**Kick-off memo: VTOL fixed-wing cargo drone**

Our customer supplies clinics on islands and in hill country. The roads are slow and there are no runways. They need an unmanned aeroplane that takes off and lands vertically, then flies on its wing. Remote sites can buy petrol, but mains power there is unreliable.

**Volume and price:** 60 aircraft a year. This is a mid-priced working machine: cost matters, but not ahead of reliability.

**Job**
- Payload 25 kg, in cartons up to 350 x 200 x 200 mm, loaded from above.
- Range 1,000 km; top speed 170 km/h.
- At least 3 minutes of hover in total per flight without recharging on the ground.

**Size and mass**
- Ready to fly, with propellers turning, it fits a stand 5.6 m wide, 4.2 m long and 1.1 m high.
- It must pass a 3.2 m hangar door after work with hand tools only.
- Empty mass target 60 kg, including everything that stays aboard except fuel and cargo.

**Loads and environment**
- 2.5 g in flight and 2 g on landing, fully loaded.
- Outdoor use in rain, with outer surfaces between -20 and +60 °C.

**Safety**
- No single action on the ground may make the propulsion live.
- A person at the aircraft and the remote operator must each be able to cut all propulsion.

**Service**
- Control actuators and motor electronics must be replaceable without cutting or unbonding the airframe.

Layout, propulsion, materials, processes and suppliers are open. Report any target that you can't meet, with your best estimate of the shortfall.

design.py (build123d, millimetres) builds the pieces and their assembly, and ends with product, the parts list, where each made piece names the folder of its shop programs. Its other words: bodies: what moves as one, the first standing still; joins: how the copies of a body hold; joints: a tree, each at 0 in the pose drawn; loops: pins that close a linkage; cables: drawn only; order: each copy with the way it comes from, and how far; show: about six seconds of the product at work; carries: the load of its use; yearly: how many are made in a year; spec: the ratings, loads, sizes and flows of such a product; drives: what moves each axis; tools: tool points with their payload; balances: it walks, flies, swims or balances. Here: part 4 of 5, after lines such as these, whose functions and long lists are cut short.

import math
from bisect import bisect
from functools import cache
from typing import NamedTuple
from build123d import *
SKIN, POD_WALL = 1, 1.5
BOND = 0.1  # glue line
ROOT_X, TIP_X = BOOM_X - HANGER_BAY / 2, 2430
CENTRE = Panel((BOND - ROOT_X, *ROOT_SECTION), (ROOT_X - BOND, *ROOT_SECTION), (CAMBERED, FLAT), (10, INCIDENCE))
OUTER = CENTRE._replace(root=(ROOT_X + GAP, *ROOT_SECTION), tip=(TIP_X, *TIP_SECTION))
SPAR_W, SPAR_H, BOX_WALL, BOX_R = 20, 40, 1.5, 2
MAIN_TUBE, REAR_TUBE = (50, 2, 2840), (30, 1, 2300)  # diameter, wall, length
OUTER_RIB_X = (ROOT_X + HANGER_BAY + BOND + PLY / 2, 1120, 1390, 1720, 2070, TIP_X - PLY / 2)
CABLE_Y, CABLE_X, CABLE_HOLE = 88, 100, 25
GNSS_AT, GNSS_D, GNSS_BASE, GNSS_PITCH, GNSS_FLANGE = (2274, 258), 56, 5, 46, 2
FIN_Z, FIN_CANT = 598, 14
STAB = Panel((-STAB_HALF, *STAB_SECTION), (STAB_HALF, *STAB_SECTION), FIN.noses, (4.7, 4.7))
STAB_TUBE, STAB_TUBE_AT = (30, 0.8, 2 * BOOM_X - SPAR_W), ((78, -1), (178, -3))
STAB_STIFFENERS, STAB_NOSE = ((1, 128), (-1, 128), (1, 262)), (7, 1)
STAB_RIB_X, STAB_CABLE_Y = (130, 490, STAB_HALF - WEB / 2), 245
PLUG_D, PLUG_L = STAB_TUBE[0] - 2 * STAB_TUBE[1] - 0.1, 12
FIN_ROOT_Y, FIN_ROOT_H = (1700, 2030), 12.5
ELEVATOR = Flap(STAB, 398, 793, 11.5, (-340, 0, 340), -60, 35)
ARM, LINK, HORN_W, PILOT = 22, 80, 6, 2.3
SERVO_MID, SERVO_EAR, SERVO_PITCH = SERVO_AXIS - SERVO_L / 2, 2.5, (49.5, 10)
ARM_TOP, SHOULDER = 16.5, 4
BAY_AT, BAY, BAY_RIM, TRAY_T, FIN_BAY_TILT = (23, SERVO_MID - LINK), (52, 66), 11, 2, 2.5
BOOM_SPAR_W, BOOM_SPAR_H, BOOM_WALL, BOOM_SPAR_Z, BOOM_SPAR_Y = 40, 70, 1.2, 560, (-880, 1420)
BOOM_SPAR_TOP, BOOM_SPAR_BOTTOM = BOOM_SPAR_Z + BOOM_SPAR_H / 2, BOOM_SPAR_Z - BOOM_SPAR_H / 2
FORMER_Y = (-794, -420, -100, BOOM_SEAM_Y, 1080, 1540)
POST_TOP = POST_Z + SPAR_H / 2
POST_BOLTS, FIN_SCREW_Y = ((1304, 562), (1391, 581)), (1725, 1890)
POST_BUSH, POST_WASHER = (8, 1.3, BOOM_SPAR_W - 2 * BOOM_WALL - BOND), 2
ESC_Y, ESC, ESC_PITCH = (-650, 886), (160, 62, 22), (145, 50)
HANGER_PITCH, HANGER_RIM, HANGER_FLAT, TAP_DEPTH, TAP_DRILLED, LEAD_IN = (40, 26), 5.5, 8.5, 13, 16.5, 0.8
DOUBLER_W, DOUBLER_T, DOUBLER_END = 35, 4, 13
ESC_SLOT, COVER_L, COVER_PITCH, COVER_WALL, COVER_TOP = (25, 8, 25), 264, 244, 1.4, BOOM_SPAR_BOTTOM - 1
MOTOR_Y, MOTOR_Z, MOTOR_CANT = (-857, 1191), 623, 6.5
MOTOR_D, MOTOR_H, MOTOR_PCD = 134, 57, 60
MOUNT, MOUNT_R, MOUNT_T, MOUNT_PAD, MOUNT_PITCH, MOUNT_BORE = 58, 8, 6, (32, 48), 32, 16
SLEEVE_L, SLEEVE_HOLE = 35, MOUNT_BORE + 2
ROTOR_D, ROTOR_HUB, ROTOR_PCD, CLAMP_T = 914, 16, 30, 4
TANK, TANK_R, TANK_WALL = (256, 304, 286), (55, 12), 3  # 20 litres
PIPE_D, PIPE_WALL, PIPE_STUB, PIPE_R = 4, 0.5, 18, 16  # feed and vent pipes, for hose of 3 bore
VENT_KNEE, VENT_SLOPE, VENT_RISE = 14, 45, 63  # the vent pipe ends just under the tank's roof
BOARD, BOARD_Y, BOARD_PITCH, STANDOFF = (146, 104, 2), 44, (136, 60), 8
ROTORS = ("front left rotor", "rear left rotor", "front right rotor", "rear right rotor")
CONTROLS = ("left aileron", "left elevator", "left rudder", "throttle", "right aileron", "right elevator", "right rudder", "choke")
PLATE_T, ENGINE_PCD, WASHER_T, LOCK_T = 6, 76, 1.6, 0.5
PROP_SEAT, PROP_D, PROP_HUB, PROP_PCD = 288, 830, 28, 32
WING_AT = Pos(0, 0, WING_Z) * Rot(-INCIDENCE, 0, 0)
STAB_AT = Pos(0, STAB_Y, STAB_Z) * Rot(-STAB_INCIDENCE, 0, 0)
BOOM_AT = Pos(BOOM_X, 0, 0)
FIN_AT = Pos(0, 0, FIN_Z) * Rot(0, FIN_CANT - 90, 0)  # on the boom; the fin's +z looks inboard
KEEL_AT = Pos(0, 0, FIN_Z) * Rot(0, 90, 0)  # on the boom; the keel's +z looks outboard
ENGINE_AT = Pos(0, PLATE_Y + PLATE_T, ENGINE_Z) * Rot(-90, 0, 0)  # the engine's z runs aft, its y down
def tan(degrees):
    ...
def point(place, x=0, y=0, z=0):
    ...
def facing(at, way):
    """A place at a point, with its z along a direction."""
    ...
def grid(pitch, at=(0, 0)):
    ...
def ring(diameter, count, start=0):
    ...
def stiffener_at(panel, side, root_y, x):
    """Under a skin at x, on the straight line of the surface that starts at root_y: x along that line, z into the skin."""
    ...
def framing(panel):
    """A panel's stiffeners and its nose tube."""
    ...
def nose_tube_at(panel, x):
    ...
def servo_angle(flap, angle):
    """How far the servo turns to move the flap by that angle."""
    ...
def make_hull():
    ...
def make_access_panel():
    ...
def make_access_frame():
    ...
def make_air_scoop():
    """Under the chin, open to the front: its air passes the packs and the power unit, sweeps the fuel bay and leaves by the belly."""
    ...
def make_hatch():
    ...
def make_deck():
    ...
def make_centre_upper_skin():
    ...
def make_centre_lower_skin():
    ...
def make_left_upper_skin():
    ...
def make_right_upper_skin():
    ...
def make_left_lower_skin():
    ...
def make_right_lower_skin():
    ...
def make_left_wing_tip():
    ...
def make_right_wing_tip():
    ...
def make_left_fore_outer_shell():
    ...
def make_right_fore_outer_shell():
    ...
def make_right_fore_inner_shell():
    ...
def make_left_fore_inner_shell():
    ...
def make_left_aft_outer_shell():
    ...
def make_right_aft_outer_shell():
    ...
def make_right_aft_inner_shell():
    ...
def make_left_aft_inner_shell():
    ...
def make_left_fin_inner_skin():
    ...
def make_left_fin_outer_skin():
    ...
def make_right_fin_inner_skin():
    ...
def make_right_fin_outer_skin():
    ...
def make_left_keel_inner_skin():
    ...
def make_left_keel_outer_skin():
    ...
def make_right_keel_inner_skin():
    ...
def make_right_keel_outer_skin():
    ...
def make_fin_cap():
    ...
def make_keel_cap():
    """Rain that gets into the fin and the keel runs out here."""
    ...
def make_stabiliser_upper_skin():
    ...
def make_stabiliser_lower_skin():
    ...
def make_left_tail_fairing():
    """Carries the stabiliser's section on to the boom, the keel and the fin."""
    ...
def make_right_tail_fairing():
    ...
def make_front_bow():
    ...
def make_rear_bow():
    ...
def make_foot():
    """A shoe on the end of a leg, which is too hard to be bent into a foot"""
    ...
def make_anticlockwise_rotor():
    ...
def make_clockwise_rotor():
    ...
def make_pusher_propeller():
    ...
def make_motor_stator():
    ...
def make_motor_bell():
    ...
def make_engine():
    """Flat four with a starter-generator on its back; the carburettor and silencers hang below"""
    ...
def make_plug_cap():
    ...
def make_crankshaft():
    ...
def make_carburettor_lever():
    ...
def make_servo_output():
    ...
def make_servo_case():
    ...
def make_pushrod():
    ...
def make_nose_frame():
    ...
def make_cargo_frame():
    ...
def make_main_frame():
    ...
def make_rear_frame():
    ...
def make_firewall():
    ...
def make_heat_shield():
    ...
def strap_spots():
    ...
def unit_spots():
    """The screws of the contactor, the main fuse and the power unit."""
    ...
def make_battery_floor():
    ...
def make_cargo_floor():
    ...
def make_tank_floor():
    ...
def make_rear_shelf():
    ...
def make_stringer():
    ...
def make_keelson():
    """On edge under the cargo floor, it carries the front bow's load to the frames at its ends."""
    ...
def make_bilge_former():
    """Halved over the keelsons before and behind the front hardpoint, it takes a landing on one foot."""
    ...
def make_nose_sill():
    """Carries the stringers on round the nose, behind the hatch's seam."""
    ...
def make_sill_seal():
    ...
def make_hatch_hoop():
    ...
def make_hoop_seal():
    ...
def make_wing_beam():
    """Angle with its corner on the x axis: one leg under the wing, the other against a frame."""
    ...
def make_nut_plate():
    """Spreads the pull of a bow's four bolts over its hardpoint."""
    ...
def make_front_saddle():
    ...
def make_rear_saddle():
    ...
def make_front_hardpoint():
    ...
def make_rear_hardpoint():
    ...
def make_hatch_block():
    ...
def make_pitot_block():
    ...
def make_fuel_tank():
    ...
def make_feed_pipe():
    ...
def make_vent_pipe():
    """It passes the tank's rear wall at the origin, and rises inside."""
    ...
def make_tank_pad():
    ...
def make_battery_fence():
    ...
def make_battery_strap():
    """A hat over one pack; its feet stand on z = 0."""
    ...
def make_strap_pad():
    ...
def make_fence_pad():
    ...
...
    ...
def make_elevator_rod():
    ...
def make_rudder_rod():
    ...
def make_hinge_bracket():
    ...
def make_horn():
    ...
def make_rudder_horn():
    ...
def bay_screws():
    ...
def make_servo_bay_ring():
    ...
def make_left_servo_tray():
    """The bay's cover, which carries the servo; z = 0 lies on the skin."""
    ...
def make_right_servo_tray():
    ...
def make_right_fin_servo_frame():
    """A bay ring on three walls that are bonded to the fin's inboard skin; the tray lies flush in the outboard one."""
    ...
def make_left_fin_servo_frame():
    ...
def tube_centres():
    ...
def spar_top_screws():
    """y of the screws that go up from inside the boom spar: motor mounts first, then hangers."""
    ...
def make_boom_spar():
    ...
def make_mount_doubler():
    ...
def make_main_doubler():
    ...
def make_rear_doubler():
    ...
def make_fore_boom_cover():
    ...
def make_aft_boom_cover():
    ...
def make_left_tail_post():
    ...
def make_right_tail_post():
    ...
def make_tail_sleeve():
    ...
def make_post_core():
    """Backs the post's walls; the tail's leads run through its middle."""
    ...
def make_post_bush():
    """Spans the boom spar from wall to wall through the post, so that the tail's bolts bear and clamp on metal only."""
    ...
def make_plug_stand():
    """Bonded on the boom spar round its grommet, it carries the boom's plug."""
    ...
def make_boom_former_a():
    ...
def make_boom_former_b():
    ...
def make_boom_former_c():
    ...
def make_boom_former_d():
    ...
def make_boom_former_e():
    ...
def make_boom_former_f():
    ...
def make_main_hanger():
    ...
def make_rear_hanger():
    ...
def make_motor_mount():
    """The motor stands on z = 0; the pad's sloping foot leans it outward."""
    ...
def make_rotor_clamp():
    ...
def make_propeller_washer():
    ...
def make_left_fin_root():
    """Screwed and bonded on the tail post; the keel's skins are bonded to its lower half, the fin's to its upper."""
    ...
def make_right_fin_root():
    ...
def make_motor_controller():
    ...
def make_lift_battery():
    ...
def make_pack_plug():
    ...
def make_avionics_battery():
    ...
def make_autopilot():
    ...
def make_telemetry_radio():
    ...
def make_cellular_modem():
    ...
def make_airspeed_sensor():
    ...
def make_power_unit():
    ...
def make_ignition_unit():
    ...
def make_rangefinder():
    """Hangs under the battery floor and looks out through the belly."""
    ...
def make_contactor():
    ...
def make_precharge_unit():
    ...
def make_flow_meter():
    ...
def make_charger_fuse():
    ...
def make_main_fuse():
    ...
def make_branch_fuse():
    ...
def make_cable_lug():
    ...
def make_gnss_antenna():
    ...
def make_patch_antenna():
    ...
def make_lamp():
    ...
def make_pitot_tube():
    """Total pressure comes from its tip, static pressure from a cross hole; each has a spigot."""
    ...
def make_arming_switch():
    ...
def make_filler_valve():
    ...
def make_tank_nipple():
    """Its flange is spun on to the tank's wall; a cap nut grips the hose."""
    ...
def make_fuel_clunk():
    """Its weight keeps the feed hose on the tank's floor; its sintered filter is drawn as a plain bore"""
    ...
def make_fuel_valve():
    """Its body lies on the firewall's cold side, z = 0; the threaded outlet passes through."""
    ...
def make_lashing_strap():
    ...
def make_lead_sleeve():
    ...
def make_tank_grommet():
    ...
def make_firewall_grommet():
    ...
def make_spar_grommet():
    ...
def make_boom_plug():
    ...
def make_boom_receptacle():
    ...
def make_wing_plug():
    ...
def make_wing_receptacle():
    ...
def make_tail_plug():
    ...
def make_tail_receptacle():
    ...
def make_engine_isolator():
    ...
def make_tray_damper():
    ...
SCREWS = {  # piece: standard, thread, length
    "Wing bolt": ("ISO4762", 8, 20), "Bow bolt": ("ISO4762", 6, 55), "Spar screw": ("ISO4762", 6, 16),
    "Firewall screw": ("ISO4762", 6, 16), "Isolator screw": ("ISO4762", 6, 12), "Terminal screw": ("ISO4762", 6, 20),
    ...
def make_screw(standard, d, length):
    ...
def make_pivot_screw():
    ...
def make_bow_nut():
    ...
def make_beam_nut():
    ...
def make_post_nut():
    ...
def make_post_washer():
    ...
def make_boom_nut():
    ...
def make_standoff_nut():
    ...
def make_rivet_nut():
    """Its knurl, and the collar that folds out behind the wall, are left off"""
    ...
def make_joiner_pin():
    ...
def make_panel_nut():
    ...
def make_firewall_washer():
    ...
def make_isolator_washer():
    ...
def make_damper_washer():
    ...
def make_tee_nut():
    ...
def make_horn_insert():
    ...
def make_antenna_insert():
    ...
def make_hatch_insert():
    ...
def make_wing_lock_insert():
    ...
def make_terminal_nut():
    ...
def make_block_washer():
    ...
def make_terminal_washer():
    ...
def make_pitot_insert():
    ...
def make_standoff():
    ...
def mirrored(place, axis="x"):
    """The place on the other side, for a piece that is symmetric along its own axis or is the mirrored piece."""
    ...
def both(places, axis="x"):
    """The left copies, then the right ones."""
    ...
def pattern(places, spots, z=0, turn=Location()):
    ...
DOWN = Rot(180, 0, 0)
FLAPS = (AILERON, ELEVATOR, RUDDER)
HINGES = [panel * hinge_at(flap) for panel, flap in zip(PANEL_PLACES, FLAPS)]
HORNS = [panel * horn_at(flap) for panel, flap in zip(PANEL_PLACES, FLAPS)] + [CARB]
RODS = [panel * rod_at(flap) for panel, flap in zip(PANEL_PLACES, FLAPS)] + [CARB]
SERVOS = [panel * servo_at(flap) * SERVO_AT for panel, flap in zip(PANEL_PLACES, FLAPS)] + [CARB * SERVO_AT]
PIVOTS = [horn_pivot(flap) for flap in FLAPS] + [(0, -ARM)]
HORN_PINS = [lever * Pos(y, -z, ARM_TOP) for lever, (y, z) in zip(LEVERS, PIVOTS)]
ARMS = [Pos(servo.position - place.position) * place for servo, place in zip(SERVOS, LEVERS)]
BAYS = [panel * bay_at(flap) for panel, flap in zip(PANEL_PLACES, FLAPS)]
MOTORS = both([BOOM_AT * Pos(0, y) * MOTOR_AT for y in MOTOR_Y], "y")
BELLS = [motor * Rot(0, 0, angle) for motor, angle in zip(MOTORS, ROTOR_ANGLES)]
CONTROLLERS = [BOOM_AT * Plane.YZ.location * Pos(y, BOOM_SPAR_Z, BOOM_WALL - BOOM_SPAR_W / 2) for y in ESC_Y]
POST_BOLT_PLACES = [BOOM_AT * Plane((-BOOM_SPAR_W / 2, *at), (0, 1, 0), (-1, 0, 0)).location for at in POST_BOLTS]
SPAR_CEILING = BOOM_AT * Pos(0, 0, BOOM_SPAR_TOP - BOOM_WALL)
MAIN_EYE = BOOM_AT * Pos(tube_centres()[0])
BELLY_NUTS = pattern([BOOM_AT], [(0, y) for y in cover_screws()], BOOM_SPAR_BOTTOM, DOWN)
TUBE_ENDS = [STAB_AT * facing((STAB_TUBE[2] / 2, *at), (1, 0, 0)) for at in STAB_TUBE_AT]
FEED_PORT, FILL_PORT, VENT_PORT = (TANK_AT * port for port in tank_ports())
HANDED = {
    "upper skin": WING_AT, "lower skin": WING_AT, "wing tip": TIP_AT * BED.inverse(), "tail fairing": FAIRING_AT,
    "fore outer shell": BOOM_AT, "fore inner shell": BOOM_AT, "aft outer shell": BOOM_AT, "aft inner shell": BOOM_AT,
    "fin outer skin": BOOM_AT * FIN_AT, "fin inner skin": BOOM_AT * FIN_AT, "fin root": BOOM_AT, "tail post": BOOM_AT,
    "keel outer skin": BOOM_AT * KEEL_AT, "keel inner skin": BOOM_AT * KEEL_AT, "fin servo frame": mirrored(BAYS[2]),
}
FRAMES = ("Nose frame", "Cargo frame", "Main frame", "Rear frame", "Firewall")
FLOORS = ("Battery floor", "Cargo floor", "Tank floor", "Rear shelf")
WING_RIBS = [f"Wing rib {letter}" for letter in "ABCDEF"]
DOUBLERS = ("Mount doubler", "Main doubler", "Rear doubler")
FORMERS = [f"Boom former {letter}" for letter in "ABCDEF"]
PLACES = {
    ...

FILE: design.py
    "Antenna base": [WING_AT * on_wing(OUTER, *GNSS_AT)],
    "Antenna insert": pattern([WING_AT * on_wing(OUTER, *GNSS_AT)], ring(GNSS_PITCH, 2), GNSS_BASE),
    "GNSS antenna": [WING_AT * on_wing(OUTER, *GNSS_AT) * Pos(0, 0, GNSS_BASE)],
    "Antenna screw": pattern([WING_AT * on_wing(OUTER, *GNSS_AT)], ring(GNSS_PITCH, 2), GNSS_BASE + GNSS_FLANGE),
    # booms
    **{name: both([BOOM_AT * Pos(0, y)]) for name, y in zip(FORMERS, FORMER_Y)},
    "Boom spar": both([BOOM_AT]),
    "Tail sleeve": both([BOOM_AT]),
    "Post core": both([BOOM_AT]),
    "Main hanger": both([MAIN_EYE * Plane.YZ.location], "z"),
    "Rear hanger": both([BOOM_AT * Pos(tube_centres()[1]) * Plane.YZ.location], "z"),
    "Boom bolt": both([MAIN_EYE * facing((0, MAIN_TUBE[0] / 2 + HANGER_RIM, 0), (0, 1, 0))]),
    "Boom nut": both([MAIN_EYE * facing((0, -MAIN_TUBE[0] / 2 - HANGER_RIM, 0), (0, -1, 0))]),
    "Mount doubler": both([SPAR_CEILING * Pos(0, y) for y in MOTOR_Y]),
    **{name: both([SPAR_CEILING * Pos(0, centre.Y)]) for name, centre in zip(DOUBLERS[1:], tube_centres())},
    "Spar screw": both(pattern([SPAR_CEILING], [(0, y) for y in spar_top_screws()], -DOUBLER_T, DOWN)),
    **{f"{end} boom cover": both([BOOM_AT * Pos(0, y, COVER_TOP)]) for end, y in zip(("Fore", "Aft"), ESC_Y)},
    "Rivet nut": both(BELLY_NUTS + [BOOM_AT * Pos(0, y, POST_TOP) for y in FIN_SCREW_Y]),
    "Belly screw": both([nut_at * Pos(0, 0, 6) for nut_at in BELLY_NUTS]),
    "Plug stand": both([BOOM_AT * Pos(0, CABLE_Y, BOOM_SPAR_TOP)]),
    "Spar grommet": both([SPAR_CEILING * Pos(0, CABLE_Y)]),
    "Post bush": both([BOOM_AT * Pos(0, *at) for at in POST_BOLTS]),
    "Post washer": both(POST_BOLT_PLACES),
    "Post bolt": both([seat * Pos(0, 0, POST_WASHER) for seat in POST_BOLT_PLACES]),
    "Post nut": both([bolt * Pos(0, 0, -BOOM_SPAR_W) * DOWN for bolt in POST_BOLT_PLACES]),
    "Motor controller": both(CONTROLLERS),
    "Controller screw": both(pattern(CONTROLLERS, grid(ESC_PITCH), -BOOM_WALL, DOWN)),
    "Motor mount": MOTORS,
    "Lead sleeve": [motor * Pos(0, 0, -SLEEVE_L - BOND) for motor in MOTORS],
    "Motor stator": MOTORS,
    "Motor bell": BELLS,
    "Motor screw": pattern(MOTORS, ring(MOTOR_PCD, 4, 45), -MOUNT_T, DOWN),
    "Clockwise rotor": [BELLS[k] * Pos(0, 0, MOTOR_H) for k in (0, 3)],
    "Anticlockwise rotor": [BELLS[k] * Pos(0, 0, MOTOR_H) for k in (1, 2)],
    "Rotor clamp": [bell * Pos(0, 0, MOTOR_H + ROTOR_HUB) for bell in BELLS],
    "Rotor screw": pattern(BELLS, ring(ROTOR_PCD, 4, 45), MOTOR_H + ROTOR_HUB + CLAMP_T),
    # tail
    "Fin cap": both([BOOM_AT * FIN_AT], "z"),
    "Keel cap": both([BOOM_AT * KEEL_AT], "z"),
    "Fin screw": both([BOOM_AT * Pos(0, y, FIN_Z + FIN_ROOT_H) for y in FIN_SCREW_Y]),
    "Rudder web": both(HINGES[2:]),
    "Stabiliser upper skin": [STAB_AT],
    "Stabiliser lower skin": [STAB_AT],
    "Stabiliser rib": both([STAB_AT * Pos(x, 0) for x in STAB_RIB_X]),
    "Stabiliser tube": [STAB_AT * Pos(0, *at) for at in STAB_TUBE_AT],
    "Stabiliser stiffener": [STAB_AT * stiffener_at(STAB, *at, 0) for at in STAB_STIFFENERS],
    "Stabiliser nose tube": [STAB_AT * nose_tube_at(STAB, 0)],
    "Tube plug": both([end * Pos(0, 0, -PLUG_L) * DOWN for end in TUBE_ENDS]),
    "Stabiliser screw": both([end * Pos(0, 0, BOX_WALL) for end in TUBE_ENDS]),
    "Elevator web": [HINGES[1] * Pos(-ELEVATOR.middle, 0)],
    # controls
    **{name + part: both([hinge], "z") for name, hinge in zip(("Aileron", "Elevator", "Rudder"), HINGES) for part in ("", " rod")},
    "Hinge bracket": both([hinge * Pos(x, 0) for hinge, flap in zip(HINGES, FLAPS) for x in flap.hinges], "z"),
    "Horn": both([place * Pos((SHOULDER + HORN_W) / 2, 0) for place in HORNS[:2]]),
    "Rudder horn": both([HORNS[2] * Pos((SHOULDER + HORN_W) / 2, 0)]),
    "Horn insert": both(HORN_PINS[:3]),
    "Servo case": both(SERVOS, "y"),
    "Servo output": both(ARMS),
    "Pushrod": both([Pos(point(place, 0, y, z) - rod.position) * rod * Rot(math.degrees(math.asin((z + ARM) / LINK)), 0, 0) * Pos(0, -LINK / 2) * Rot(0, -90, 0)
                     for place, rod, (y, z) in zip(HORNS, RODS, PIVOTS)]),
    "Pivot screw": both([place for arm, pin in zip(ARMS, HORN_PINS) for place in (arm * Pos(0, ARM, ARM_TOP), pin)]),
    "Servo screw": both(pattern(SERVOS[:3], grid(SERVO_PITCH, (SERVO_MID, 0)), SERVO_EAR)),
    "Left servo tray": BAYS,
    "Right servo tray": [mirrored(bay) for bay in BAYS],
    "Servo bay ring": both([bay * Pos(0, 0, SKIN) for bay in BAYS[:2]]),
    "Cover screw": both(pattern(BAYS, bay_screws(), -TRAY_T, DOWN)),
}


def copies(name, piece=None):
    piece = piece or make_screw(*SCREWS[name])
    return [place * piece for place in PLACES[name]]


if __name__ == "__main__":
    assembly = Compound(children=[
        *copies("Left upper skin", make_left_upper_skin()),  # Left upper skin
        *copies("Left lower skin", make_left_lower_skin()),  # Left lower skin
        *copies("Left wing tip", make_left_wing_tip()),  # Left wing tip
        *copies("Left tail fairing", make_left_tail_fairing()),  # Left tail fairing
        *copies("Left fore outer shell", make_left_fore_outer_shell()),  # Left fore outer shell
        *copies("Left fore inner shell", make_left_fore_inner_shell()),  # Left fore inner shell
        *copies("Left aft outer shell", make_left_aft_outer_shell()),  # Left aft outer shell
        *copies("Left aft inner shell", make_left_aft_inner_shell()),  # Left aft inner shell
        *copies("Left fin outer skin", make_left_fin_outer_skin()),  # Left fin outer skin
        *copies("Left fin inner skin", make_left_fin_inner_skin()),  # Left fin inner skin
        *copies("Left fin root", make_left_fin_root()),  # Left fin root
        *copies("Left tail post", make_left_tail_post()),  # Left tail post
        *copies("Left keel outer skin", make_left_keel_outer_skin()),  # Left keel outer skin
        *copies("Left keel inner skin", make_left_keel_inner_skin()),  # Left keel inner skin
        *copies("Left fin servo frame", make_left_fin_servo_frame()),  # Left fin servo frame
        *copies("Right upper skin", make_right_upper_skin()),  # Right upper skin
        *copies("Right lower skin", make_right_lower_skin()),  # Right lower skin
        *copies("Right wing tip", make_right_wing_tip()),  # Right wing tip
        *copies("Right tail fairing", make_right_tail_fairing()),  # Right tail fairing
        *copies("Right fore outer shell", make_right_fore_outer_shell()),  # Right fore outer shell
        *copies("Right fore inner shell", make_right_fore_inner_shell()),  # Right fore inner shell
        *copies("Right aft outer shell", make_right_aft_outer_shell()),  # Right aft outer shell
        *copies("Right aft inner shell", make_right_aft_inner_shell()),  # Right aft inner shell
        *copies("Right fin outer skin", make_right_fin_outer_skin()),  # Right fin outer skin
        *copies("Right fin inner skin", make_right_fin_inner_skin()),  # Right fin inner skin
        *copies("Right fin root", make_right_fin_root()),  # Right fin root
        *copies("Right tail post", make_right_tail_post()),  # Right tail post
        *copies("Right keel outer skin", make_right_keel_outer_skin()),  # Right keel outer skin
        *copies("Right keel inner skin", make_right_keel_inner_skin()),  # Right keel inner skin
        *copies("Right fin servo frame", make_right_fin_servo_frame()),  # Right fin servo frame
        *copies("Hull", make_hull()),  # Hull
        *copies("Hatch", make_hatch()),  # Hatch
        *copies("Deck", make_deck()),  # Deck
        *copies("Nose frame", make_nose_frame()),  # Nose frame
        *copies("Cargo frame", make_cargo_frame()),  # Cargo frame
        *copies("Main frame", make_main_frame()),  # Main frame
        *copies("Rear frame", make_rear_frame()),  # Rear frame
        *copies("Firewall", make_firewall()),  # Firewall
        *copies("Battery floor", make_battery_floor()),  # Battery floor
        *copies("Cargo floor", make_cargo_floor()),  # Cargo floor
        *copies("Tank floor", make_tank_floor()),  # Tank floor
        *copies("Rear shelf", make_rear_shelf()),  # Rear shelf
        *copies("Front bow", make_front_bow()),  # Front bow
        *copies("Front saddle", make_front_saddle()),  # Front saddle
        *copies("Front hardpoint", make_front_hardpoint()),  # Front hardpoint
        *copies("Rear bow", make_rear_bow()),  # Rear bow
        *copies("Rear saddle", make_rear_saddle()),  # Rear saddle
        *copies("Rear hardpoint", make_rear_hardpoint()),  # Rear hardpoint
        *copies("Heat shield", make_heat_shield()),  # Heat shield
        *copies("Firewall grommet", make_firewall_grommet()),  # Firewall grommet
        *copies("Stringer", make_stringer()),  # Stringer
        *copies("Foot", make_foot()),  # Foot
        *copies("Bow bolt"),  # Bow bolt
        *copies("Bow nut", make_bow_nut()),  # Bow nut
        *copies("Nut plate", make_nut_plate()),  # Nut plate
        *copies("Keelson", make_keelson()),  # Keelson
        *copies("Bilge former", make_bilge_former()),  # Bilge former
        *copies("Nose sill", make_nose_sill()),  # Nose sill
        *copies("Sill seal", make_sill_seal()),  # Sill seal
        *copies("Hatch hoop", make_hatch_hoop()),  # Hatch hoop
        *copies("Hoop seal", make_hoop_seal()),  # Hoop seal
        *copies("Air scoop", make_air_scoop()),  # Air scoop
        *copies("Access frame", make_access_frame()),  # Access frame
        *copies("Access panel", make_access_panel()),  # Access panel
        *copies("Panel screw"),  # Panel screw
        *copies("Wing beam", make_wing_beam()),  # Wing beam
        *copies("Beam bolt"),  # Beam bolt
        *copies("Beam nut", make_beam_nut()),  # Beam nut
        *copies("Wing bolt"),  # Wing bolt
        *copies("Hatch block", make_hatch_block()),  # Hatch block
        *copies("Hatch insert", make_hatch_insert()),  # Hatch insert
        *copies("Hatch screw"),  # Hatch screw
        *copies("Pitot block", make_pitot_block()),  # Pitot block
        *copies("Pitot insert", make_pitot_insert()),  # Pitot insert
        *copies("Pitot tube", make_pitot_tube()),  # Pitot tube
        *copies("Arming switch", make_arming_switch()),  # Arming switch
        *copies("Filler valve", make_filler_valve()),  # Filler valve
        *copies("Panel nut", make_panel_nut()),  # Panel nut
        *copies("Lashing strap", make_lashing_strap()),  # Lashing strap
        *copies("Fuel tank", make_fuel_tank()),  # Fuel tank
        *copies("Tank nipple", make_tank_nipple()),  # Tank nipple
        *copies("Tank grommet", make_tank_grommet()),  # Tank grommet
        *copies("Feed pipe", make_feed_pipe()),  # Feed pipe
        *copies("Vent pipe", make_vent_pipe()),  # Vent pipe
        *copies("Fuel clunk", make_fuel_clunk()),  # Fuel clunk
        *copies("Fuel valve", make_fuel_valve()),  # Fuel valve
        *copies("Flow meter", make_flow_meter()),  # Flow meter
        *copies("Tank pad", make_tank_pad()),  # Tank pad
        *copies("Lift battery", make_lift_battery()),  # Lift battery

        *copies("Pack plug", make_pack_plug()),  # Pack plug
        *copies("Battery strap", make_battery_strap()),  # Battery strap
        *copies("Strap pad", make_strap_pad()),  # Strap pad
        *copies("Battery fence", make_battery_fence()),  # Battery fence
        *copies("Fence pad", make_fence_pad()),  # Fence pad
        *copies("Tee nut", make_tee_nut()),  # Tee nut
        *copies("Floor screw"),  # Floor screw
        *copies("Contactor", make_contactor()),  # Contactor
        *copies("Precharge unit", make_precharge_unit()),  # Precharge unit
        *copies("Bus base", make_bus_base()),  # Bus base
        *copies("Bus cover", make_bus_cover()),  # Bus cover
        *copies("Bus block", make_bus_block()),  # Bus block
        *copies("Bus bar", make_bus_bar()),  # Bus bar
        *copies("Main fuse", make_main_fuse()),  # Main fuse
        *copies("Charger fuse", make_charger_fuse()),  # Charger fuse
        *copies("Branch fuse", make_branch_fuse()),  # Branch fuse
        *copies("Cable lug", make_cable_lug()),  # Cable lug
        *copies("Terminal nut", make_terminal_nut()),  # Terminal nut
        *copies("Block washer", make_block_washer()),  # Block washer
        *copies("Terminal washer", make_terminal_washer()),  # Terminal washer
        *copies("Terminal screw"),  # Terminal screw
        *copies("Avionics battery", make_avionics_battery()),  # Avionics battery
        *copies("Rangefinder", make_rangefinder()),  # Rangefinder
        *copies("Tray damper", make_tray_damper()),  # Tray damper
        *copies("Damper washer", make_damper_washer()),  # Damper washer
        *copies("Damper screw"),  # Damper screw
        *copies("Avionics tray", make_avionics_tray()),  # Avionics tray
        *copies("Tray screw"),  # Tray screw
        *copies("Standoff nut", make_standoff_nut()),  # Standoff nut
        *copies("Standoff", make_standoff()),  # Standoff
        *copies("Carrier board", make_carrier_board()),  # Carrier board
        *copies("Board screw"),  # Board screw
        *copies("Autopilot", make_autopilot()),  # Autopilot
        *copies("Telemetry radio", make_telemetry_radio()),  # Telemetry radio
        *copies("Cellular modem", make_cellular_modem()),  # Cellular modem
        *copies("Airspeed sensor", make_airspeed_sensor()),  # Airspeed sensor
        *copies("Power unit", make_power_unit()),  # Power unit
        *copies("Ignition unit", make_ignition_unit()),  # Ignition unit
        *copies("Engine", make_engine()),  # Engine
        *copies("Crankshaft", make_crankshaft()),  # Crankshaft
        *copies("Engine plate", make_engine_plate()),  # Engine plate
        *copies("Plug cap", make_plug_cap()),  # Plug cap
        *copies("Carburettor lever", make_carburettor_lever()),  # Carburettor lever
        *copies("Engine screw"),  # Engine screw
        *copies("Engine isolator", make_engine_isolator()),  # Engine isolator
        *copies("Isolator washer", make_isolator_washer()),  # Isolator washer
        *copies("Isolator screw"),  # Isolator screw
        *copies("Firewall washer", make_firewall_washer()),  # Firewall washer
        *copies("Firewall screw"),  # Firewall screw
        *copies("Servo bracket", make_servo_bracket()),  # Servo bracket
        *copies("Bracket screw"),  # Bracket screw
        *copies("Engine servo screw"),  # Engine servo screw
        *copies("Pusher propeller", make_pusher_propeller()),  # Pusher propeller
        *copies("Propeller washer", make_propeller_washer()),  # Propeller washer
        *copies("Propeller bolt"),  # Propeller bolt
        *copies("Centre upper skin", make_centre_upper_skin()),  # Centre upper skin
        *copies("Centre lower skin", make_centre_lower_skin()),  # Centre lower skin
        *copies("Centre spar", make_centre_spar()),  # Centre spar
        *copies("Centre web", make_centre_web()),  # Centre web
        *copies("Centre rib", make_centre_rib()),  # Centre rib
        *copies("Root rib", make_root_rib()),  # Root rib
        *copies("Centre stiffener", make_centre_stiffener()),  # Centre stiffener
        *copies("Centre nose tube", make_centre_nose_tube()),  # Centre nose tube
        *copies("Saddle rib", make_saddle_rib()),  # Saddle rib
        *copies("Main joiner", make_main_joiner()),  # Main joiner
        *copies("Joiner pin", make_joiner_pin()),  # Joiner pin
        *copies("Rear joiner", make_rear_joiner()),  # Rear joiner
        *copies("Patch antenna", make_patch_antenna()),  # Patch antenna
        *copies("Wing rib A", make_wing_rib_a()),  # Wing rib A
        *copies("Wing rib B", make_wing_rib_b()),  # Wing rib B
        *copies("Wing rib C", make_wing_rib_c()),  # Wing rib C
        *copies("Wing rib D", make_wing_rib_d()),  # Wing rib D
        *copies("Wing rib E", make_wing_rib_e()),  # Wing rib E
        *copies("Wing rib F", make_wing_rib_f()),  # Wing rib F
        *copies("Outer spar", make_outer_spar()),  # Outer spar
        *copies("Outer stiffener", make_outer_stiffener()),  # Outer stiffener
        *copies("Outer nose tube", make_outer_nose_tube()),  # Outer nose tube
        *copies("Main socket", make_main_socket()),  # Main socket
        *copies("Rear socket", make_rear_socket()),  # Rear socket
        *copies("Wing plug", make_wing_plug()),  # Wing plug
        *copies("Wing receptacle", make_wing_receptacle()),  # Wing receptacle
        *copies("Aileron web", make_aileron_web()),  # Aileron web
        *copies("Trailing rib", make_trailing_rib()),  # Trailing rib
        *copies("Wing lock block", make_wing_lock_block()),  # Wing lock block
        *copies("Wing lock insert", make_wing_lock_insert()),  # Wing lock insert
        *copies("Wing lock screw"),  # Wing lock screw
        *copies("Lamp", make_lamp()),  # Lamp
        *copies("Antenna base", make_antenna_base()),  # Antenna base
        *copies("Antenna insert", make_antenna_insert()),  # Antenna insert
        *copies("GNSS antenna", make_gnss_antenna()),  # GNSS antenna
        *copies("Antenna screw"),  # Antenna screw
        *copies("Boom former A", make_boom_former_a()),  # Boom former A
        *copies("Boom former B", make_boom_former_b()),  # Boom former B
        *copies("Boom former C", make_boom_former_c()),  # Boom former C
        *copies("Boom former D", make_boom_former_d()),  # Boom former D
        *copies("Boom former E", make_boom_former_e()),  # Boom former E
        *copies("Boom former F", make_boom_former_f()),  # Boom former F
        *copies("Boom spar", make_boom_spar()),  # Boom spar
        *copies("Tail sleeve", make_tail_sleeve()),  # Tail sleeve
        *copies("Post core", make_post_core()),  # Post core
        *copies("Main hanger", make_main_hanger()),  # Main hanger
        *copies("Rear hanger", make_rear_hanger()),  # Rear hanger
        *copies("Boom bolt"),  # Boom bolt
        *copies("Boom nut", make_boom_nut()),  # Boom nut
        *copies("Mount doubler", make_mount_doubler()),  # Mount doubler
        *copies("Main doubler", make_main_doubler()),  # Main doubler
        *copies("Rear doubler", make_rear_doubler()),  # Rear doubler
        *copies("Spar screw"),  # Spar screw
        *copies("Fore boom cover", make_fore_boom_cover()),  # Fore boom cover
        *copies("Aft boom cover", make_aft_boom_cover()),  # Aft boom cover
        *copies("Rivet nut", make_rivet_nut()),  # Rivet nut
        *copies("Belly screw"),  # Belly screw
        *copies("Plug stand", make_plug_stand()),  # Plug stand
        *copies("Spar grommet", make_spar_grommet()),  # Spar grommet
        *copies("Boom plug", make_boom_plug()),  # Boom plug
        *copies("Boom receptacle", make_boom_receptacle()),  # Boom receptacle
        *copies("Post bush", make_post_bush()),  # Post bush
        *copies("Post washer", make_post_washer()),  # Post washer
        *copies("Post bolt"),  # Post bolt
        *copies("Post nut", make_post_nut()),  # Post nut
        *copies("Motor controller", make_motor_controller()),  # Motor controller
        *copies("Controller screw"),  # Controller screw
        *copies("Motor mount", make_motor_mount()),  # Motor mount
        *copies("Lead sleeve", make_lead_sleeve()),  # Lead sleeve
        *copies("Motor stator", make_motor_stator()),  # Motor stator
        *copies("Motor bell", make_motor_bell()),  # Motor bell
        *copies("Motor screw"),  # Motor screw
        *copies("Clockwise rotor", make_clockwise_rotor()),  # Clockwise rotor
        *copies("Anticlockwise rotor", make_anticlockwise_rotor()),  # Anticlockwise rotor
        *copies("Rotor clamp", make_rotor_clamp()),  # Rotor clamp
        *copies("Rotor screw"),  # Rotor screw
        *copies("Fin cap", make_fin_cap()),  # Fin cap
        *copies("Keel cap", make_keel_cap()),  # Keel cap
        *copies("Fin screw"),  # Fin screw
        *copies("Rudder web", make_rudder_web()),  # Rudder web
        *copies("Stabiliser upper skin", make_stabiliser_upper_skin()),  # Stabiliser upper skin
        *copies("Stabiliser lower skin", make_stabiliser_lower_skin()),  # Stabiliser lower skin
        *copies("Stabiliser rib", make_stabiliser_rib()),  # Stabiliser rib
        *copies("Stabiliser tube", make_stabiliser_tube()),  # Stabiliser tube
        *copies("Stabiliser stiffener", make_stabiliser_stiffener()),  # Stabiliser stiffener
        *copies("Stabiliser nose tube", make_stabiliser_nose_tube()),  # Stabiliser nose tube
        *copies("Tail plug", make_tail_plug()),  # Tail plug
        *copies("Tail receptacle", make_tail_receptacle()),  # Tail receptacle
        *copies("Tube plug", make_tube_plug()),  # Tube plug
        *copies("Stabiliser screw"),  # Stabiliser screw
        *copies("Elevator web", make_elevator_web()),  # Elevator web
        *copies("Aileron", make_aileron()),  # Aileron
        *copies("Aileron rod", make_aileron_rod()),  # Aileron rod
        *copies("Elevator", make_elevator()),  # Elevator
        *copies("Elevator rod", make_elevator_rod()),  # Elevator rod
        *copies("Rudder", make_rudder()),  # Rudder
        *copies("Rudder rod", make_rudder_rod()),  # Rudder rod
        *copies("Hinge bracket", make_hinge_bracket()),  # Hinge bracket
        *copies("Horn", make_horn()),  # Horn
        *copies("Rudder horn", make_rudder_horn()),  # Rudder horn
        *copies("Horn insert", make_horn_insert()),  # Horn insert
        *copies("Servo case", make_servo_case()),  # Servo case
        *copies("Servo output", make_servo_output()),  # Servo output
        *copies("Pushrod", make_pushrod()),  # Pushrod
        *copies("Pivot screw", make_pivot_screw()),  # Pivot screw
        *copies("Servo screw"),  # Servo screw
        *copies("Left servo tray", make_left_servo_tray()),  # Left servo tray
        *copies("Right servo tray", make_right_servo_tray()),  # Right servo tray
        *copies("Servo bay ring", make_servo_bay_ring()),  # Servo bay ring
        *copies("Cover screw"),  # Cover screw
    ])


# ---------------------------------------------------------------- pieces

def numbered(name, *numbers):
    """These copies of a piece, or all of them."""
    return [f"{name}-{k}" for k in numbers or range(1, len(PLACES[name]) + 1)]


def sided(side, name):
    """The copies of a piece on the left (0) or the right (1); a name in lower case is a handed piece."""
    if name[0].islower():
        return numbered(f"{SIDES[side]} {name}")
    half = len(PLACES[name]) // 2
    return numbered(name)[side * half:][:half]


def place_of(copy):
    name, _, number = copy.rpartition("-")
    return PLACES[name][int(number) - 1]


def made(material, finish, *names):
    return {name: {"folder": name.lower().replace(" ", "_"), "material": material, "finish": finish} for name in names}


def pair(*names):
    return [f"{side} {name}" for name in names for side in SIDES]


def bought(what, material, finish, grams, *threads):
    return {"bought": what, "material": material, "finish": finish, "grams": grams, **({"threads": list(threads)} if threads else {})}


def tapped(d, z0, z1, spots=((0, 0),), male=False):
    pitch = {3: 0.5, 4: 0.7, 5: 0.8, 6: 1, 12: 1}[d]
    return [{"male": male, "d": d, "pitch": pitch, "from": [*at, z0], "to": [*at, z1]} for at in spots]


SIDES = ("Left", "Right")
GREY, BLACK, DARK = "#c9c9c9 paint", "#1c1c1c paint", "dark grey plastic"
LIFT_MOTOR = "brushless outrunner motor 134 x 57, 24S 65 KV, 10 kW peak, with Hall index"
PETROL_ENGINE = "two-stroke petrol motor, flat-four engine 183 cc, 11 kW at 6500 rpm, with 600 W starter-generator, speed and head temperature sensors"
SERVO = "brushless servo standard 80 g, digital, steel gears, 8.4 V, 7 N m at 8 A, with 22 mm arm"
CONNECTORS = {  # what is bought, grams of each half
    "Boom": ("blind-mate connector, four 120 A and sixteen 10 A contacts", 55),
    "Wing": ("blind-mate connector, nine 10 A contacts", 8), "Tail": ("round push-in connector, three 10 A contacts", 3)}
pieces = {
    **made("ASA", GREY, "Hull", "Hatch", "Deck", "Centre upper skin", "Centre lower skin", "Stabiliser upper skin", "Stabiliser lower skin",
           *pair(*(name for name in HANDED if name.endswith(("skin", "shell")))), "Aileron", "Elevator", "Rudder", "Keel cap"),
    **made("ASA", "#c9c9c9 plastic", "Centre nose tube", "Outer nose tube", "Stabiliser nose tube"),
    **made("ASA", DARK, "Fin cap"),
    **made("PETG", GREY, *pair("wing tip", "tail fairing", "servo tray"), "Front saddle", "Rear saddle", "Antenna base",
           "Fore boom cover", "Aft boom cover", "Air scoop", "Access panel"),
    **made("PETG", "#c9c9c9 plastic", *pair("fin root", "fin servo frame"), "Front hardpoint", "Rear hardpoint", "Hatch block", "Pitot block",
           "Wing lock block", "Tail sleeve", "Post core", "Hinge bracket", "Horn", "Rudder horn", "Servo bay ring", "Plug stand", "Access frame"),
    **made("plywood", "plywood", *FRAMES, *FLOORS, *WING_RIBS[:2], *WING_RIBS[3:], *FORMERS, "Stringer", "Battery fence", "Centre rib", "Centre web",
           "Aileron web", "Elevator web", "Rudder web", "Trailing rib", "Stabiliser rib", "Root rib", "Centre stiffener", "Outer stiffener",
           "Stabiliser stiffener", "Keelson", "Bilge former", "Nose sill", "Hatch hoop"),
    **made("aluminium 6061-T6", "aluminium", "Wing beam", "Centre spar", "Outer spar", "Boom spar", *pair("tail post"), "Saddle rib",
           "Main hanger", "Rear hanger", "Nut plate", "Tube plug", "Rotor clamp", "Propeller washer", WING_RIBS[2], *DOUBLERS),
    **made("aluminium 6061-T6", "black anodised aluminium", "Motor mount", "Engine plate"),
    **made("aluminium 7075-T6", "aluminium", "Main joiner", "Rear joiner", "Stabiliser tube", "Post bush"),
    **made("aluminium 5052-H32", "aluminium", "Heat shield", "Battery strap", "Avionics tray", "Servo bracket"),
    **made("aluminium 7075-T6", BLACK, "Front bow", "Rear bow"),
    **made("PETG", "#1c1c1c plastic", "Foot"),
    **made("phenolic laminate", "brown plastic", "Bus block"),
    **made("ABS V0", "black plastic", "Bus base", "Bus cover"),
    **made("stainless steel 304", "stainless steel", "Aileron rod", "Elevator rod", "Rudder rod"),
    **made("copper", "copper", "Bus bar"),
    **made("HDPE", "white plastic", "Fuel tank"),
    **made("foam", "black foam", "Tank pad", "Strap pad", "Fence pad", "Sill seal", "Hoop seal"),
    **made("FR4", "green plastic", "Carrier board"),
    **made("aluminium 5052-H32", "aluminium", "Feed pipe", "Vent pipe"),
    **{name: {"bought": f"{standard} {'M' * (standard != 'TAPPING')}{d}x{length}"} for name, (standard, d, length) in SCREWS.items()},
    "Bow nut": {"bought": "ISO7040 M6"},
    "Beam nut": {"bought": "ISO7040 M5"},
    "Post nut": bought("adhesive-bonded self-locking nut plate M5", "steel", "zinc steel", 3, *tapped(5, 0, 6)),
    "Post washer": bought("thick washer 5.3 x 10 x 2", "steel", "zinc steel", 0.9),
    "Main socket": bought("phenolic socket tube for a 50 mm wing joiner, cut to length", "phenolic laminate", "brown plastic", 84),
    "Rear socket": bought("phenolic socket tube for a 30 mm wing joiner, cut to length", "phenolic laminate", "brown plastic", 26),
    **{f"{name} {half}": bought(f"{what}: {half}", "PBT-GF30", "black plastic", grams) for name, (what, grams) in CONNECTORS.items() for half in ("plug", "receptacle")},
    "Spar grommet": bought("rubber grommet for a 25 mm hole, 25 x 21, 1.2 mm panel", "rubber", "black rubber", 2),
    "Boom nut": {"bought": "ISO7040 M8"},
    "Standoff nut": {"bought": "ISO4032 M3"},
    "Joiner pin": {"bought": "ISO2338 8x70"},
    "Isolator washer": {"bought": "DIN137 M6"},
    "Damper washer": {"bought": "DIN137 M4"},
    "Wing lock insert": {"bought": "INSERT M5x8"},
    "Rivet nut": bought("blind rivet nut M4, flat head, sheet 0.5-3, steel", "steel", "zinc steel", 1.4, *tapped(4, -5.5, -10)),
    "Firewall washer": {"bought": "ISO7089 M6"},
    "Horn insert": {"bought": "INSERT M3x4"},
    "Antenna insert": {"bought": "INSERT M3x4"},
    "Hatch insert": {"bought": "INSERT M4x6"},
    "Terminal nut": {"bought": "ISO4032 M6"},
    "Block washer": {"bought": "ISO7089 M6"},
    "Terminal washer": {"bought": "DIN137 M6"},
    "Pitot insert": {"bought": "INSERT M6x10"},
    "Panel nut": bought("panel nut M12 x 1", "brass", "nickel", 1.4, *tapped(12, 0, 3)),
    "Tee nut": bought("tee nut M4 x 6, four prongs", "steel", "zinc steel", 2, *tapped(4, -5, 1)),
    "Standoff": bought("hexagon standoff M3 x 8, male and female", "brass", "brass", 1.6, *tapped(3, STANDOFF, 2), *tapped(3, 0, -5, male=True)),
    "Pivot screw": bought("shoulder screw 4 x 4, M3", "steel", "stainless steel", 1.4, *tapped(3, 0, -3.5, male=True)),
    "Pushrod": bought("pushrod with ball links, 80 between centres", "stainless steel", "stainless steel", 7),
    "Servo case": bought(SERVO, "PA6-GF30", "black plastic", 76),
    "Servo output": bought(SERVO, "aluminium", BLACK, 4, *tapped(3, ARM_TOP, ARM_TOP - 3.5, [(0, ARM)])),
    "Motor stator": bought(LIFT_MOTOR, "aluminium", BLACK, 1050, *tapped(5, 0, 10, ring(MOTOR_PCD, 4, 45))),
    "Motor bell": bought(LIFT_MOTOR, "aluminium", BLACK, 690, *tapped(4, MOTOR_H, MOTOR_H - 10.5, ring(ROTOR_PCD, 4, 45))),
    "Motor controller": bought("brushless motor controller 24S 150 A, with CAN telemetry, index parking and bullet plugs on its leads", "aluminium", BLACK, 400, *tapped(3, 0, 8, grid(ESC_PITCH))),
    "Clockwise rotor": bought("carbon propeller 36 x 14 inch, clockwise", "carbon fibre", "#303030 plastic", 220),
    "Anticlockwise rotor": bought("carbon propeller 36 x 14 inch, anticlockwise", "carbon fibre", "#303030 plastic", 220),
    "Pusher propeller": bought("wooden pusher propeller 33 x 20 inch", "beech", "walnut", 330),
    "Engine": bought(PETROL_ENGINE, "aluminium", "#3a3a3a paint", 5400, *tapped(5, 0, 11, ring(ENGINE_PCD, 6))),
    "Crankshaft": bought(PETROL_ENGINE, "steel", "steel", 620, *tapped(5, PROP_SEAT, PROP_SEAT - 15, ring(PROP_PCD, 6))),
    "Plug cap": bought(PETROL_ENGINE, "steel", "steel", 16),
    "Carburettor lever": bought(PETROL_ENGINE, "steel", "zinc steel", 8, *tapped(3, ARM_TOP, ARM_TOP - 3.5, [(0, ARM)])),
    "Engine isolator": bought("rubber buffer mount 25 x 20 M6, two tapped holes", "rubber", "black rubber", 26, *tapped(6, 0, 6), *tapped(6, 20, 14)),
    "Lead sleeve": bought("silicone cable bush 16 x 14 x 35", "silicone", "black rubber", 2),
    "Firewall grommet": bought("silicone grommet for a 14 mm hole, 14 x 10, 8.5 mm panel", "silicone", "black rubber", 2),
    "Tray damper": bought("rubber buffer mount 15 x 15 M4, two tapped holes", "rubber", "black rubber", 7, *tapped(4, 0, 4), *tapped(4, 15, 11)),
    "Lift battery": bought("lithium polymer battery pack 12S 44.4 V 22 Ah, with protection, thermistor, balancer and CAN gauge", "lithium cells", "blue plastic", 5300),
    "Avionics battery": bought("lithium polymer battery pack 2S 7.4 V 5 Ah, with protection and thermistor", "lithium cells", "blue plastic", 280),
    "Pack plug": bought("keyed touch-safe battery plug, two 300 A and four data contacts", "PA6", "yellow plastic", 35),
    "Contactor": bought("sealed DC contactor 200 V 500 A, coil 6 to 9 V, with auxiliary contact and terminal boots", "PBT-GF30", "black plastic", 320),
    "Precharge unit": bought("precharge relay 200 V 5 A with 33 ohm 25 W resistor, coil 6 to 9 V", "PBT-GF30", "black plastic", 45),
    "Branch fuse": bought("bolt-down fuse 125 A 150 V DC, M6, 30 between holes", "copper", "copper", 8),
    "Cable lug": bought("right-angle tube lug M6, barrel to suit its lead", "copper", "tin", 6),
    "Main fuse": bought("fuse 400 A 150 V DC in a covered holder", "PBT-GF30", "black plastic", 85),
    "Charger fuse": bought("in-line fuse holder with fuse 15 A 125 V DC", "PA6", "black plastic", 12),
    "Arming switch": bought("keyed two-pole arming switch 12 V 5 A, M12", "brass", "nickel", 18, *tapped(12, 0, -10, male=True)),
    "Power unit": bought("generator power unit with fan and CAN: starter drive, 101 V 450 W charger, 8.4 V 25 A supply", "aluminium", "aluminium", 600),
    "Ignition unit": bought("capacitor-discharge ignition unit, 6 to 8.4 V", "aluminium", "aluminium", 230),
    "Autopilot": bought("autopilot module with three inertial units, compasses and two barometers, 5 V", "aluminium", "orange paint", 75),
    "Telemetry radio": bought("telemetry radio module, 5 V", "aluminium", "aluminium", 40),
    "Cellular modem": bought("cellular modem module, 5 V", "aluminium", "aluminium", 45),
    "Airspeed sensor": bought("differential pressure airspeed sensor, 5 V", "ABS", "black plastic", 10),
    "Rangefinder": bought("laser rangefinder module, 5 V", "ABS", "black plastic", 50),
    "GNSS antenna": bought("dual-band satellite receiver with antenna and compass, CAN, 5 V", "ABS", "black plastic", 40),
    "Patch antenna": bought("adhesive patch antenna", "ABS", "#262626 plastic", 14),
    "Lamp": bought("navigation LED lamp 8 V 1 W", "PC", DARK, 5),
    "Pitot tube": bought("pitot-static tube 250 long, M6, two spigots", "stainless steel", "#e4e4e4 paint", 22, *tapped(6, 0, -24, male=True)),
    "Filler valve": bought("fuel filler valve M12 for 3 mm hose", "aluminium", "aluminium", 9, *tapped(12, 0, -10, male=True)),
    "Fuel valve": bought("normally closed solenoid fuel valve with strainer, 6 to 9 V, M12 bulkhead, cap nuts for 3 mm hose", "aluminium", "aluminium", 60,
                         *tapped(12, 0, 14, male=True)),
    "Flow meter": bought("sealed fuel flow meter, 5 V, cap nuts for 3 mm hose", "PA6", "black plastic", 20),
    "Tank nipple": bought("spin-weld tank nipple with cap nut for 3 mm hose", "HDPE", "white plastic", 3),
    "Tank grommet": bought("NBR fuel tank grommet for a 10 mm hole and a 4 mm pipe, 3 mm wall", "rubber NBR", "black rubber", 1),
    "Fuel clunk": bought("fuel tank clunk with sintered filter, 9 mm, for 3 mm hose", "brass", "brass", 14),
    "Lashing strap": {**bought("lashing strap 25 mm with cam buckle", "webbing", "orange fabric", 35), "flexible": True},
}


# ---------------------------------------------------------------- joins

def join(copies_a, copies_b, how="glue"):
    """Each of the first copies to each of the second."""
    return [[a, b, how] for a in copies_a for b in copies_b]


def in_pairs(copies_a, copies_b, how="glue"):
    return [[a, b, how] for a, b in zip(copies_a, copies_b)]


def every(*names):
    return [copy for name in names for copy in numbered(name)]


def framing_joins(panel, stiffeners, nose, skins, ribs):
    """Each stiffener to its skin, the nose tube to both, and all of them to the ribs."""
    return [*in_pairs(stiffeners, [skins[side < 0] for side, _ in framing(panel)[0]]), *join(nose, skins), *join(stiffeners + nose, ribs)]


def side_joins(side):
    def of(*names):
        return [copy for name in names for copy in sided(side, name)]

    brackets, rings = of("Hinge bracket"), of("Servo bay ring")
    fin, keel = of("fin inner skin", "fin outer skin"), of("keel inner skin", "keel outer skin")
    return [
        *join(of(*WING_RIBS), of("Outer spar", "Aileron web", "upper skin", "lower skin")),
        *join(of("Aileron web", "Trailing rib"), of("upper skin", "lower skin")),
        *join(of("upper skin", "Wing lock block") + rings[:1], of("lower skin")),
        *join(of("Wing lock block"), of(WING_RIBS[1], "Main socket")),
        *framing_joins(OUTER, of("Outer stiffener"), of("Outer nose tube"), of("upper skin", "lower skin"), of(*WING_RIBS)),
        *join(of("Main socket"), of(*WING_RIBS[:3])),
        *join(of("Rear socket"), of(*WING_RIBS[:2])),
        *join(every("Main joiner", "Rear joiner"), of("Centre rib", "Root rib")),
        *join(of("Boom receptacle", "Wing receptacle"), of("Root rib")),  # the halves of each connector are bonded while mated, which lines them up
        *in_pairs(of("Wing plug", "Boom plug", "Plug stand", "Tail plug", "Tail receptacle"), of(WING_RIBS[0], "Plug stand", "Boom spar", "tail fairing", "keel inner skin")),
        *join(of("Spar grommet"), of("Boom spar"), "snap"),
        *join(of("Wing lock insert"), of("Wing lock block"), "press"),
        *join(of("Joiner pin") + every("Main joiner", "Rear joiner"), of("Saddle rib")),
        *join(of("wing tip"), of(WING_RIBS[-1], "Lamp")),
        *join(brackets[:3], of("Aileron web", "Aileron rod")),
        *join(brackets[3:6], every("Elevator web") + of("Elevator rod")),
        *join(brackets[6:], of("Rudder web", "Rudder rod")),
        *in_pairs(of("Horn", "Rudder horn"), of("Aileron", "Elevator", "Rudder")),
        *in_pairs(of("Horn insert"), of("Horn", "Rudder horn"), "press"),
        *join(of(*FORMERS[:5], *DOUBLERS, "Tail sleeve", "Post nut"), of("Boom spar")),
        *in_pairs(of("Rivet nut"), of("Boom spar") * 4 + of("tail post") * 2, "crimp"),
        *join(of(FORMERS[5], "Tail sleeve", "Post core", "Post bush", "fin root"), of("tail post")),
        *join(of(*FORMERS[:4]), of("fore inner shell", "fore outer shell")),
        *join(of(*FORMERS[3:]), of("aft inner shell", "aft outer shell")),
        *in_pairs(of("fore inner shell", "aft inner shell", "fin inner skin", "keel inner skin"),
                  of("fore outer shell", "aft outer shell", "fin outer skin", "keel outer skin")),
        *join(of("fin root", "Fin cap", "Rudder web"), fin),
        *join(of("fin servo frame"), fin[:1]),
        *join(of("fin root", "Keel cap"), keel),
        *join(of("tail fairing"), of("Stabiliser rib")[-1:]),
        *join(rings[1:], every("Stabiliser lower skin")),
        *in_pairs(of("Tube plug"), every("Stabiliser tube")),
        *join(of("Hatch block"), of("Stringer")),
        *in_pairs(of("Foot"), every("Front bow", "Rear bow")),
        *join(of("Strap pad"), of("Battery strap")),
    ]


# "press" on an insert: it is knurled and set hot; "crimp" on a rivet nut: its neck is upset behind the wall
# The seams of booms, fins and keels are taped inside, and a bead of sealant closes the gap round the wing
# Every machine screw without a lock nut is set with medium threadlocker
# The wing's skins are bonded at 40 °C, midway between a mild day and the hottest skin
joins = [
    *join(every(*FRAMES, *FLOORS, "Stringer", "Front hardpoint", "Rear hardpoint", "Front saddle", "Rear saddle", "Pitot block", "Deck"), every("Hull")),
    *join(every("Keelson", "Bilge former", "Nose sill", "Air scoop", "Access frame"), every("Hull")),
    *join(every("Keelson", "Bilge former"), every("Cargo floor", "Front hardpoint")),
    *join(every("Keelson"), every("Bilge former", *FRAMES[1:3])),
    *join(every("Hatch hoop"), every("Stringer", "Deck", "Hoop seal")),
    *join(every("Nose sill"), every("Nose frame", "Sill seal")),
    *in_pairs(every("Sill seal", "Bus block"), every("Stringer", "Bus base")),
    *join(every(*FRAMES[2:], "Stringer"), every("Deck")),
    *join(every(*FRAMES[:4]), every("Stringer")),
    *in_pairs(every(*FLOORS, *FLOORS), every(*FRAMES[:4], *FRAMES[1:])),
    *in_pairs(every("Heat shield", "Front hardpoint", "Rear hardpoint"), every("Firewall", "Cargo floor", "Rear shelf")),
    *join(every("Battery fence", "Bus base", "Charger fuse", "Precharge unit"), every("Battery floor")),
    *join(every("Fence pad"), every("Battery fence")),
    *join(every("Avionics battery", "Rangefinder"), every("Battery floor")),  # on reclosable adhesive pads
    *in_pairs(every("Lead sleeve"), every("Motor mount")),
    *join(every("Firewall grommet"), every("Firewall"), "snap"),
    *in_pairs(every("Tee nut"), every("Battery floor") * len(strap_spots() + unit_spots()) + every("Firewall") * 2, "press"),  # held by their prongs
    *in_pairs(every("Pack plug"), every("Lift battery"), "press"),  # held by their sprung contacts
    *in_pairs(every("Hatch insert", "Pitot insert"), every("Hatch block", "Pitot block"), "press"),
    *join(every("Autopilot", "Telemetry radio", "Cellular modem", "Airspeed sensor"), every("Avionics tray")),  # on foam tape
    *join(every("Flow meter"), every("Rear shelf")),
    *in_pairs(every("Tank pad"), every("Main frame", "Rear frame") * 2),
    *join(every("Tank nipple"), every("Fuel tank"), "weld"),
    *join(every("Tank grommet"), every("Fuel tank"), "snap"),
    *in_pairs(every("Feed pipe", "Vent pipe"), every("Tank grommet"), "press"),
    *join(every("Fuel tank"), every("Tank floor"), "rests"),  # and is wedged between four foam pads
    *join(every("Lashing strap"), every("Cargo floor"), "tie"),  # threaded through its slots and buckled
    *framing_joins(CENTRE, every("Centre stiffener"), every("Centre nose tube"), every("Centre upper skin", "Centre lower skin"), every("Centre rib", "Root rib")),
    *framing_joins(STAB, every("Stabiliser stiffener"), every("Stabiliser nose tube"), every("Stabiliser upper skin", "Stabiliser lower skin"), every("Stabiliser rib")),
    *join(every("Stabiliser upper skin"), every("Stabiliser lower skin")),
    *join(every("Centre rib", "Root rib", "Saddle rib"), every("Centre spar", "Centre upper skin", "Centre lower skin")),
    *join(every("Centre rib", "Root rib", "Centre upper skin", "Centre lower skin"), every("Centre web")),
    *join(every("Centre lower skin", "Patch antenna"), every("Centre upper skin")),
    *join(every("Left upper skin"), every("Antenna base")),
    *join(every("Antenna insert"), every("Antenna base"), "press"),
    *join(every("Stabiliser rib"), every("Stabiliser tube", "Elevator web", "Stabiliser upper skin", "Stabiliser lower skin")),
    *join(every("Elevator web"), every("Stabiliser upper skin", "Stabiliser lower skin")),
    *side_joins(0), *side_joins(1),
]


# ---------------------------------------------------------------- bodies, joints and drives

def hinge(name, at, axis, on="airframe", **more):
    return {"name": name, "type": "hinge", "on": on, "moves": name, "at": list(at), "axis": list(axis), **more}


BLADES = ("Clockwise rotor-1", "Anticlockwise rotor-1", "Anticlockwise rotor-2", "Clockwise rotor-2")
TRAVELS = ((-20, 25), (-20, 25), (-30, 30), (-37.5, 37.5)) * 2
bodies, joints, loops, drives = {"airframe": ["Hull-1"]}, [], [], []

for k, name in enumerate(ROTORS):
    bodies[name] = [f"Motor bell-{k + 1}", BLADES[k], f"Rotor clamp-{k + 1}", *numbered("Rotor screw")[4 * k:][:4]]
    joints.append(hinge(name, MOTORS[k].position, MOTORS[k].z_axis.direction))
    drives.append({"joint": name, "by": [f"Motor stator-{k + 1}", f"Motor bell-{k + 1}"], "rated": 13, "peak": 20, "speed": 4600 * 6})

bodies["pusher"] = every("Crankshaft", "Pusher propeller", "Propeller washer", "Propeller bolt")
joints.append(hinge("pusher", point(ENGINE_AT, 0, 0, PROP_SEAT - 50), (0, 1, 0)))
drives.append({"joint": "pusher", "by": ["Engine-1", "Crankshaft-1"], "rated": 16, "peak": 17, "speed": 6500 * 6})

for k, name in enumerate(CONTROLS):
    side, kind = divmod(k, 4)
    arm_pin, horn_pin = numbered("Pivot screw", 2 * k + 1, 2 * k + 2)
    if kind < 3:
        horns = sided(side, "Horn") + sided(side, "Rudder horn")
        moved = [*sided(side, ("Aileron", "Elevator", "Rudder")[kind]), horns[kind], sided(side, "Horn insert")[kind]]
    else:
        moved = sided(side, "Carburettor lever")
    bodies |= {name: [*moved, horn_pin], f"{name} servo": [f"Servo output-{k + 1}", arm_pin], f"{name} pushrod": [f"Pushrod-{k + 1}"]}
    axis = both(HORNS)[k].x_axis
    swing = [servo_angle(FLAPS[kind], angle) if kind < 2 else angle for angle in TRAVELS[k]]
    joints += [hinge(name, axis.position, axis.direction, range=TRAVELS[k]),
               hinge(f"{name} servo", both(SERVOS)[k].position, axis.direction, range=swing),
               hinge(f"{name} pushrod", place_of(arm_pin).position, axis.direction, on=f"{name} servo")]
    loops.append({"between": [f"{name} pushrod", name], "at": list(place_of(horn_pin).position), "axis": list(axis.direction)})
    drives.append({"joint": f"{name} servo", "by": [f"Servo case-{k + 1}", f"Servo output-{k + 1}"], "rated": 2.5, "peak": 7, "speed": 350})


# ---------------------------------------------------------------- order of assembly

UP, BELOW, FORE, AFT = (0, 0, 1), (0, 0, -1), (0, -1, 0), (0, 1, 0)


def put(what, way=None, travel=60):
    return {"put": what, **({"from": list(way), "travel": travel} if way is not None else {})}


def along_axis(what, travel=40, sign=1):
    """Steps that bring each copy in along its own z."""
    ways = {}
    for copy in what:
        ways.setdefault(tuple(round(sign * v, 5) for v in place_of(copy).z_axis.direction), []).append(copy)
    return [put(same, way, travel) for way, same in ways.items()]


def unit(name, steps, way, travel):
    """Builds a group aside, then puts it in."""
    return [{"group": name, "steps": steps}, put([f"@{name}"], way, travel)]


def servo_steps(side, kind, way=None):
    servo = [sided(side, name)[kind] for name in ("Servo case", "Servo output")]
    screws = (sided(side, "Servo screw") + sided(side, "Engine servo screw"))[4 * kind:][:4]
    return [put(servo, place_of(servo[0]).z_axis.direction if way is None else way), *along_axis(screws, 12)]


def link_steps(side, kind):
    pins = sided(side, "Pivot screw")[2 * kind:][:2]
    return [put([sided(side, "Pushrod")[kind]], place_of(pins[0]).z_axis.direction, 15), *along_axis(pins, 15)]


def hinge_steps(side, kind):
    name = ("Aileron", "Elevator", "Rudder")[kind]
    frame = Plane(place_of(sided(side, name)[0]))
    return [put(sided(side, "Hinge bracket")[3 * kind:][:3], frame.y_dir), put(sided(side, name), frame.y_dir),
            put(sided(side, f"{name} rod"), frame.x_dir, FLAPS[kind].length + 150)]


def control_steps(side, kind):
    """The servo's tray, the horn and the pushrod, once the skins are on; a fin takes the tray of the other wing."""
    tray, horn_copy = sided(1 - side if kind == 2 else side, "servo tray")[kind], (sided(side, "Horn") + sided(side, "Rudder horn"))[kind]
    inward = place_of(tray).z_axis.direction
    return [*unit(f"{CONTROLS[4 * side + kind]} tray", [put([tray]), *servo_steps(side, kind, inward)], -inward, 60),
            *along_axis(sided(side, "Cover screw")[4 * kind:][:4]), *along_axis([horn_copy], 60, -1),
            *along_axis([sided(side, "Horn insert")[kind]], 15), *link_steps(side, kind)]


def strap_steps(side):
    lined = [put(sided(side, "Battery strap")), put(sided(side, "Strap pad"), BELOW, 150)]
    return unit(f"{SIDES[side].lower()} battery strap", lined, UP, 350)


def tank_steps():
    """The clunk goes in on its hose ahead of the feed pipe, and the vent pipe tip first; each pipe brings its grommet."""
    feed, vent = ([put([pipe]), put([seal], AFT)] for pipe, seal in zip(every("Feed pipe", "Vent pipe"), every("Tank grommet")))
    drop, reach = FEED_PORT.position.Z - place_of("Fuel clunk-1").position.Z, VENT_RISE + PIPE_STUB
    return unit("tank", [
        put(every("Fuel tank")), *along_axis(every("Tank nipple")),
        {"put": every("Fuel clunk"), "path": [[0, 0, drop], [0, TANK[1], 0]]}, *unit("tank feed", feed, AFT, 40),
        {"group": "tank vent", "steps": vent},
        {"put": ["@tank vent"], "path": [[0, VENT_KNEE - TANK_WALL / 2, 0], [0, reach / tan(VENT_SLOPE), -reach]]}], AFT, 350)


def tank_frame_steps(k):
    """The frame ahead of the tank (0) or behind it (1), with its wing beam and its pads."""
    return unit(FRAMES[2 + k].lower(), [
        put(every(FRAMES[2 + k])), put([f"Wing beam-{k + 1}"], (FORE, AFT)[k]), *along_axis(sided(k, "Beam bolt")), *along_axis(sided(k, "Beam nut")),
        put(every("Tank pad")[k::2], (AFT, FORE)[k])], AFT, 60)


def wing_steps(side):
    def of(name):
        return sided(side, name)

    out, up = (1 - 2 * side, 0, 0), WING_AT.z_axis.direction
    return unit(f"{SIDES[side].lower()} wing", [
        put(of("Outer spar")), *(put(of(name), out, TIP_X - x + 30) for name, x in zip(WING_RIBS, OUTER_RIB_X)), put(of("Aileron web"), AFT),
        put(of("Main socket") + of("Rear socket") + of("Wing plug"), -Vector(out), 560), *along_axis(of("Outer stiffener")), put(of("Outer nose tube"), FORE),
        *hinge_steps(side, 0), put(of("Trailing rib"), place_of(of("Aileron")[0]).y_axis.direction, 150),
        *unit(f"{SIDES[side].lower()} wing lock", [put(of("Wing lock block")), *along_axis(of("Wing lock insert"))], -up, 100),
        *unit(f"{SIDES[side].lower()} lower skin", [put(of("lower skin")), put(of("Servo bay ring")[:1], up)], -up, 100), put(of("upper skin"), up, 100),
        put(of("wing tip"), out), *along_axis(of("Lamp"), 100), *control_steps(side, 0)], out, 700)
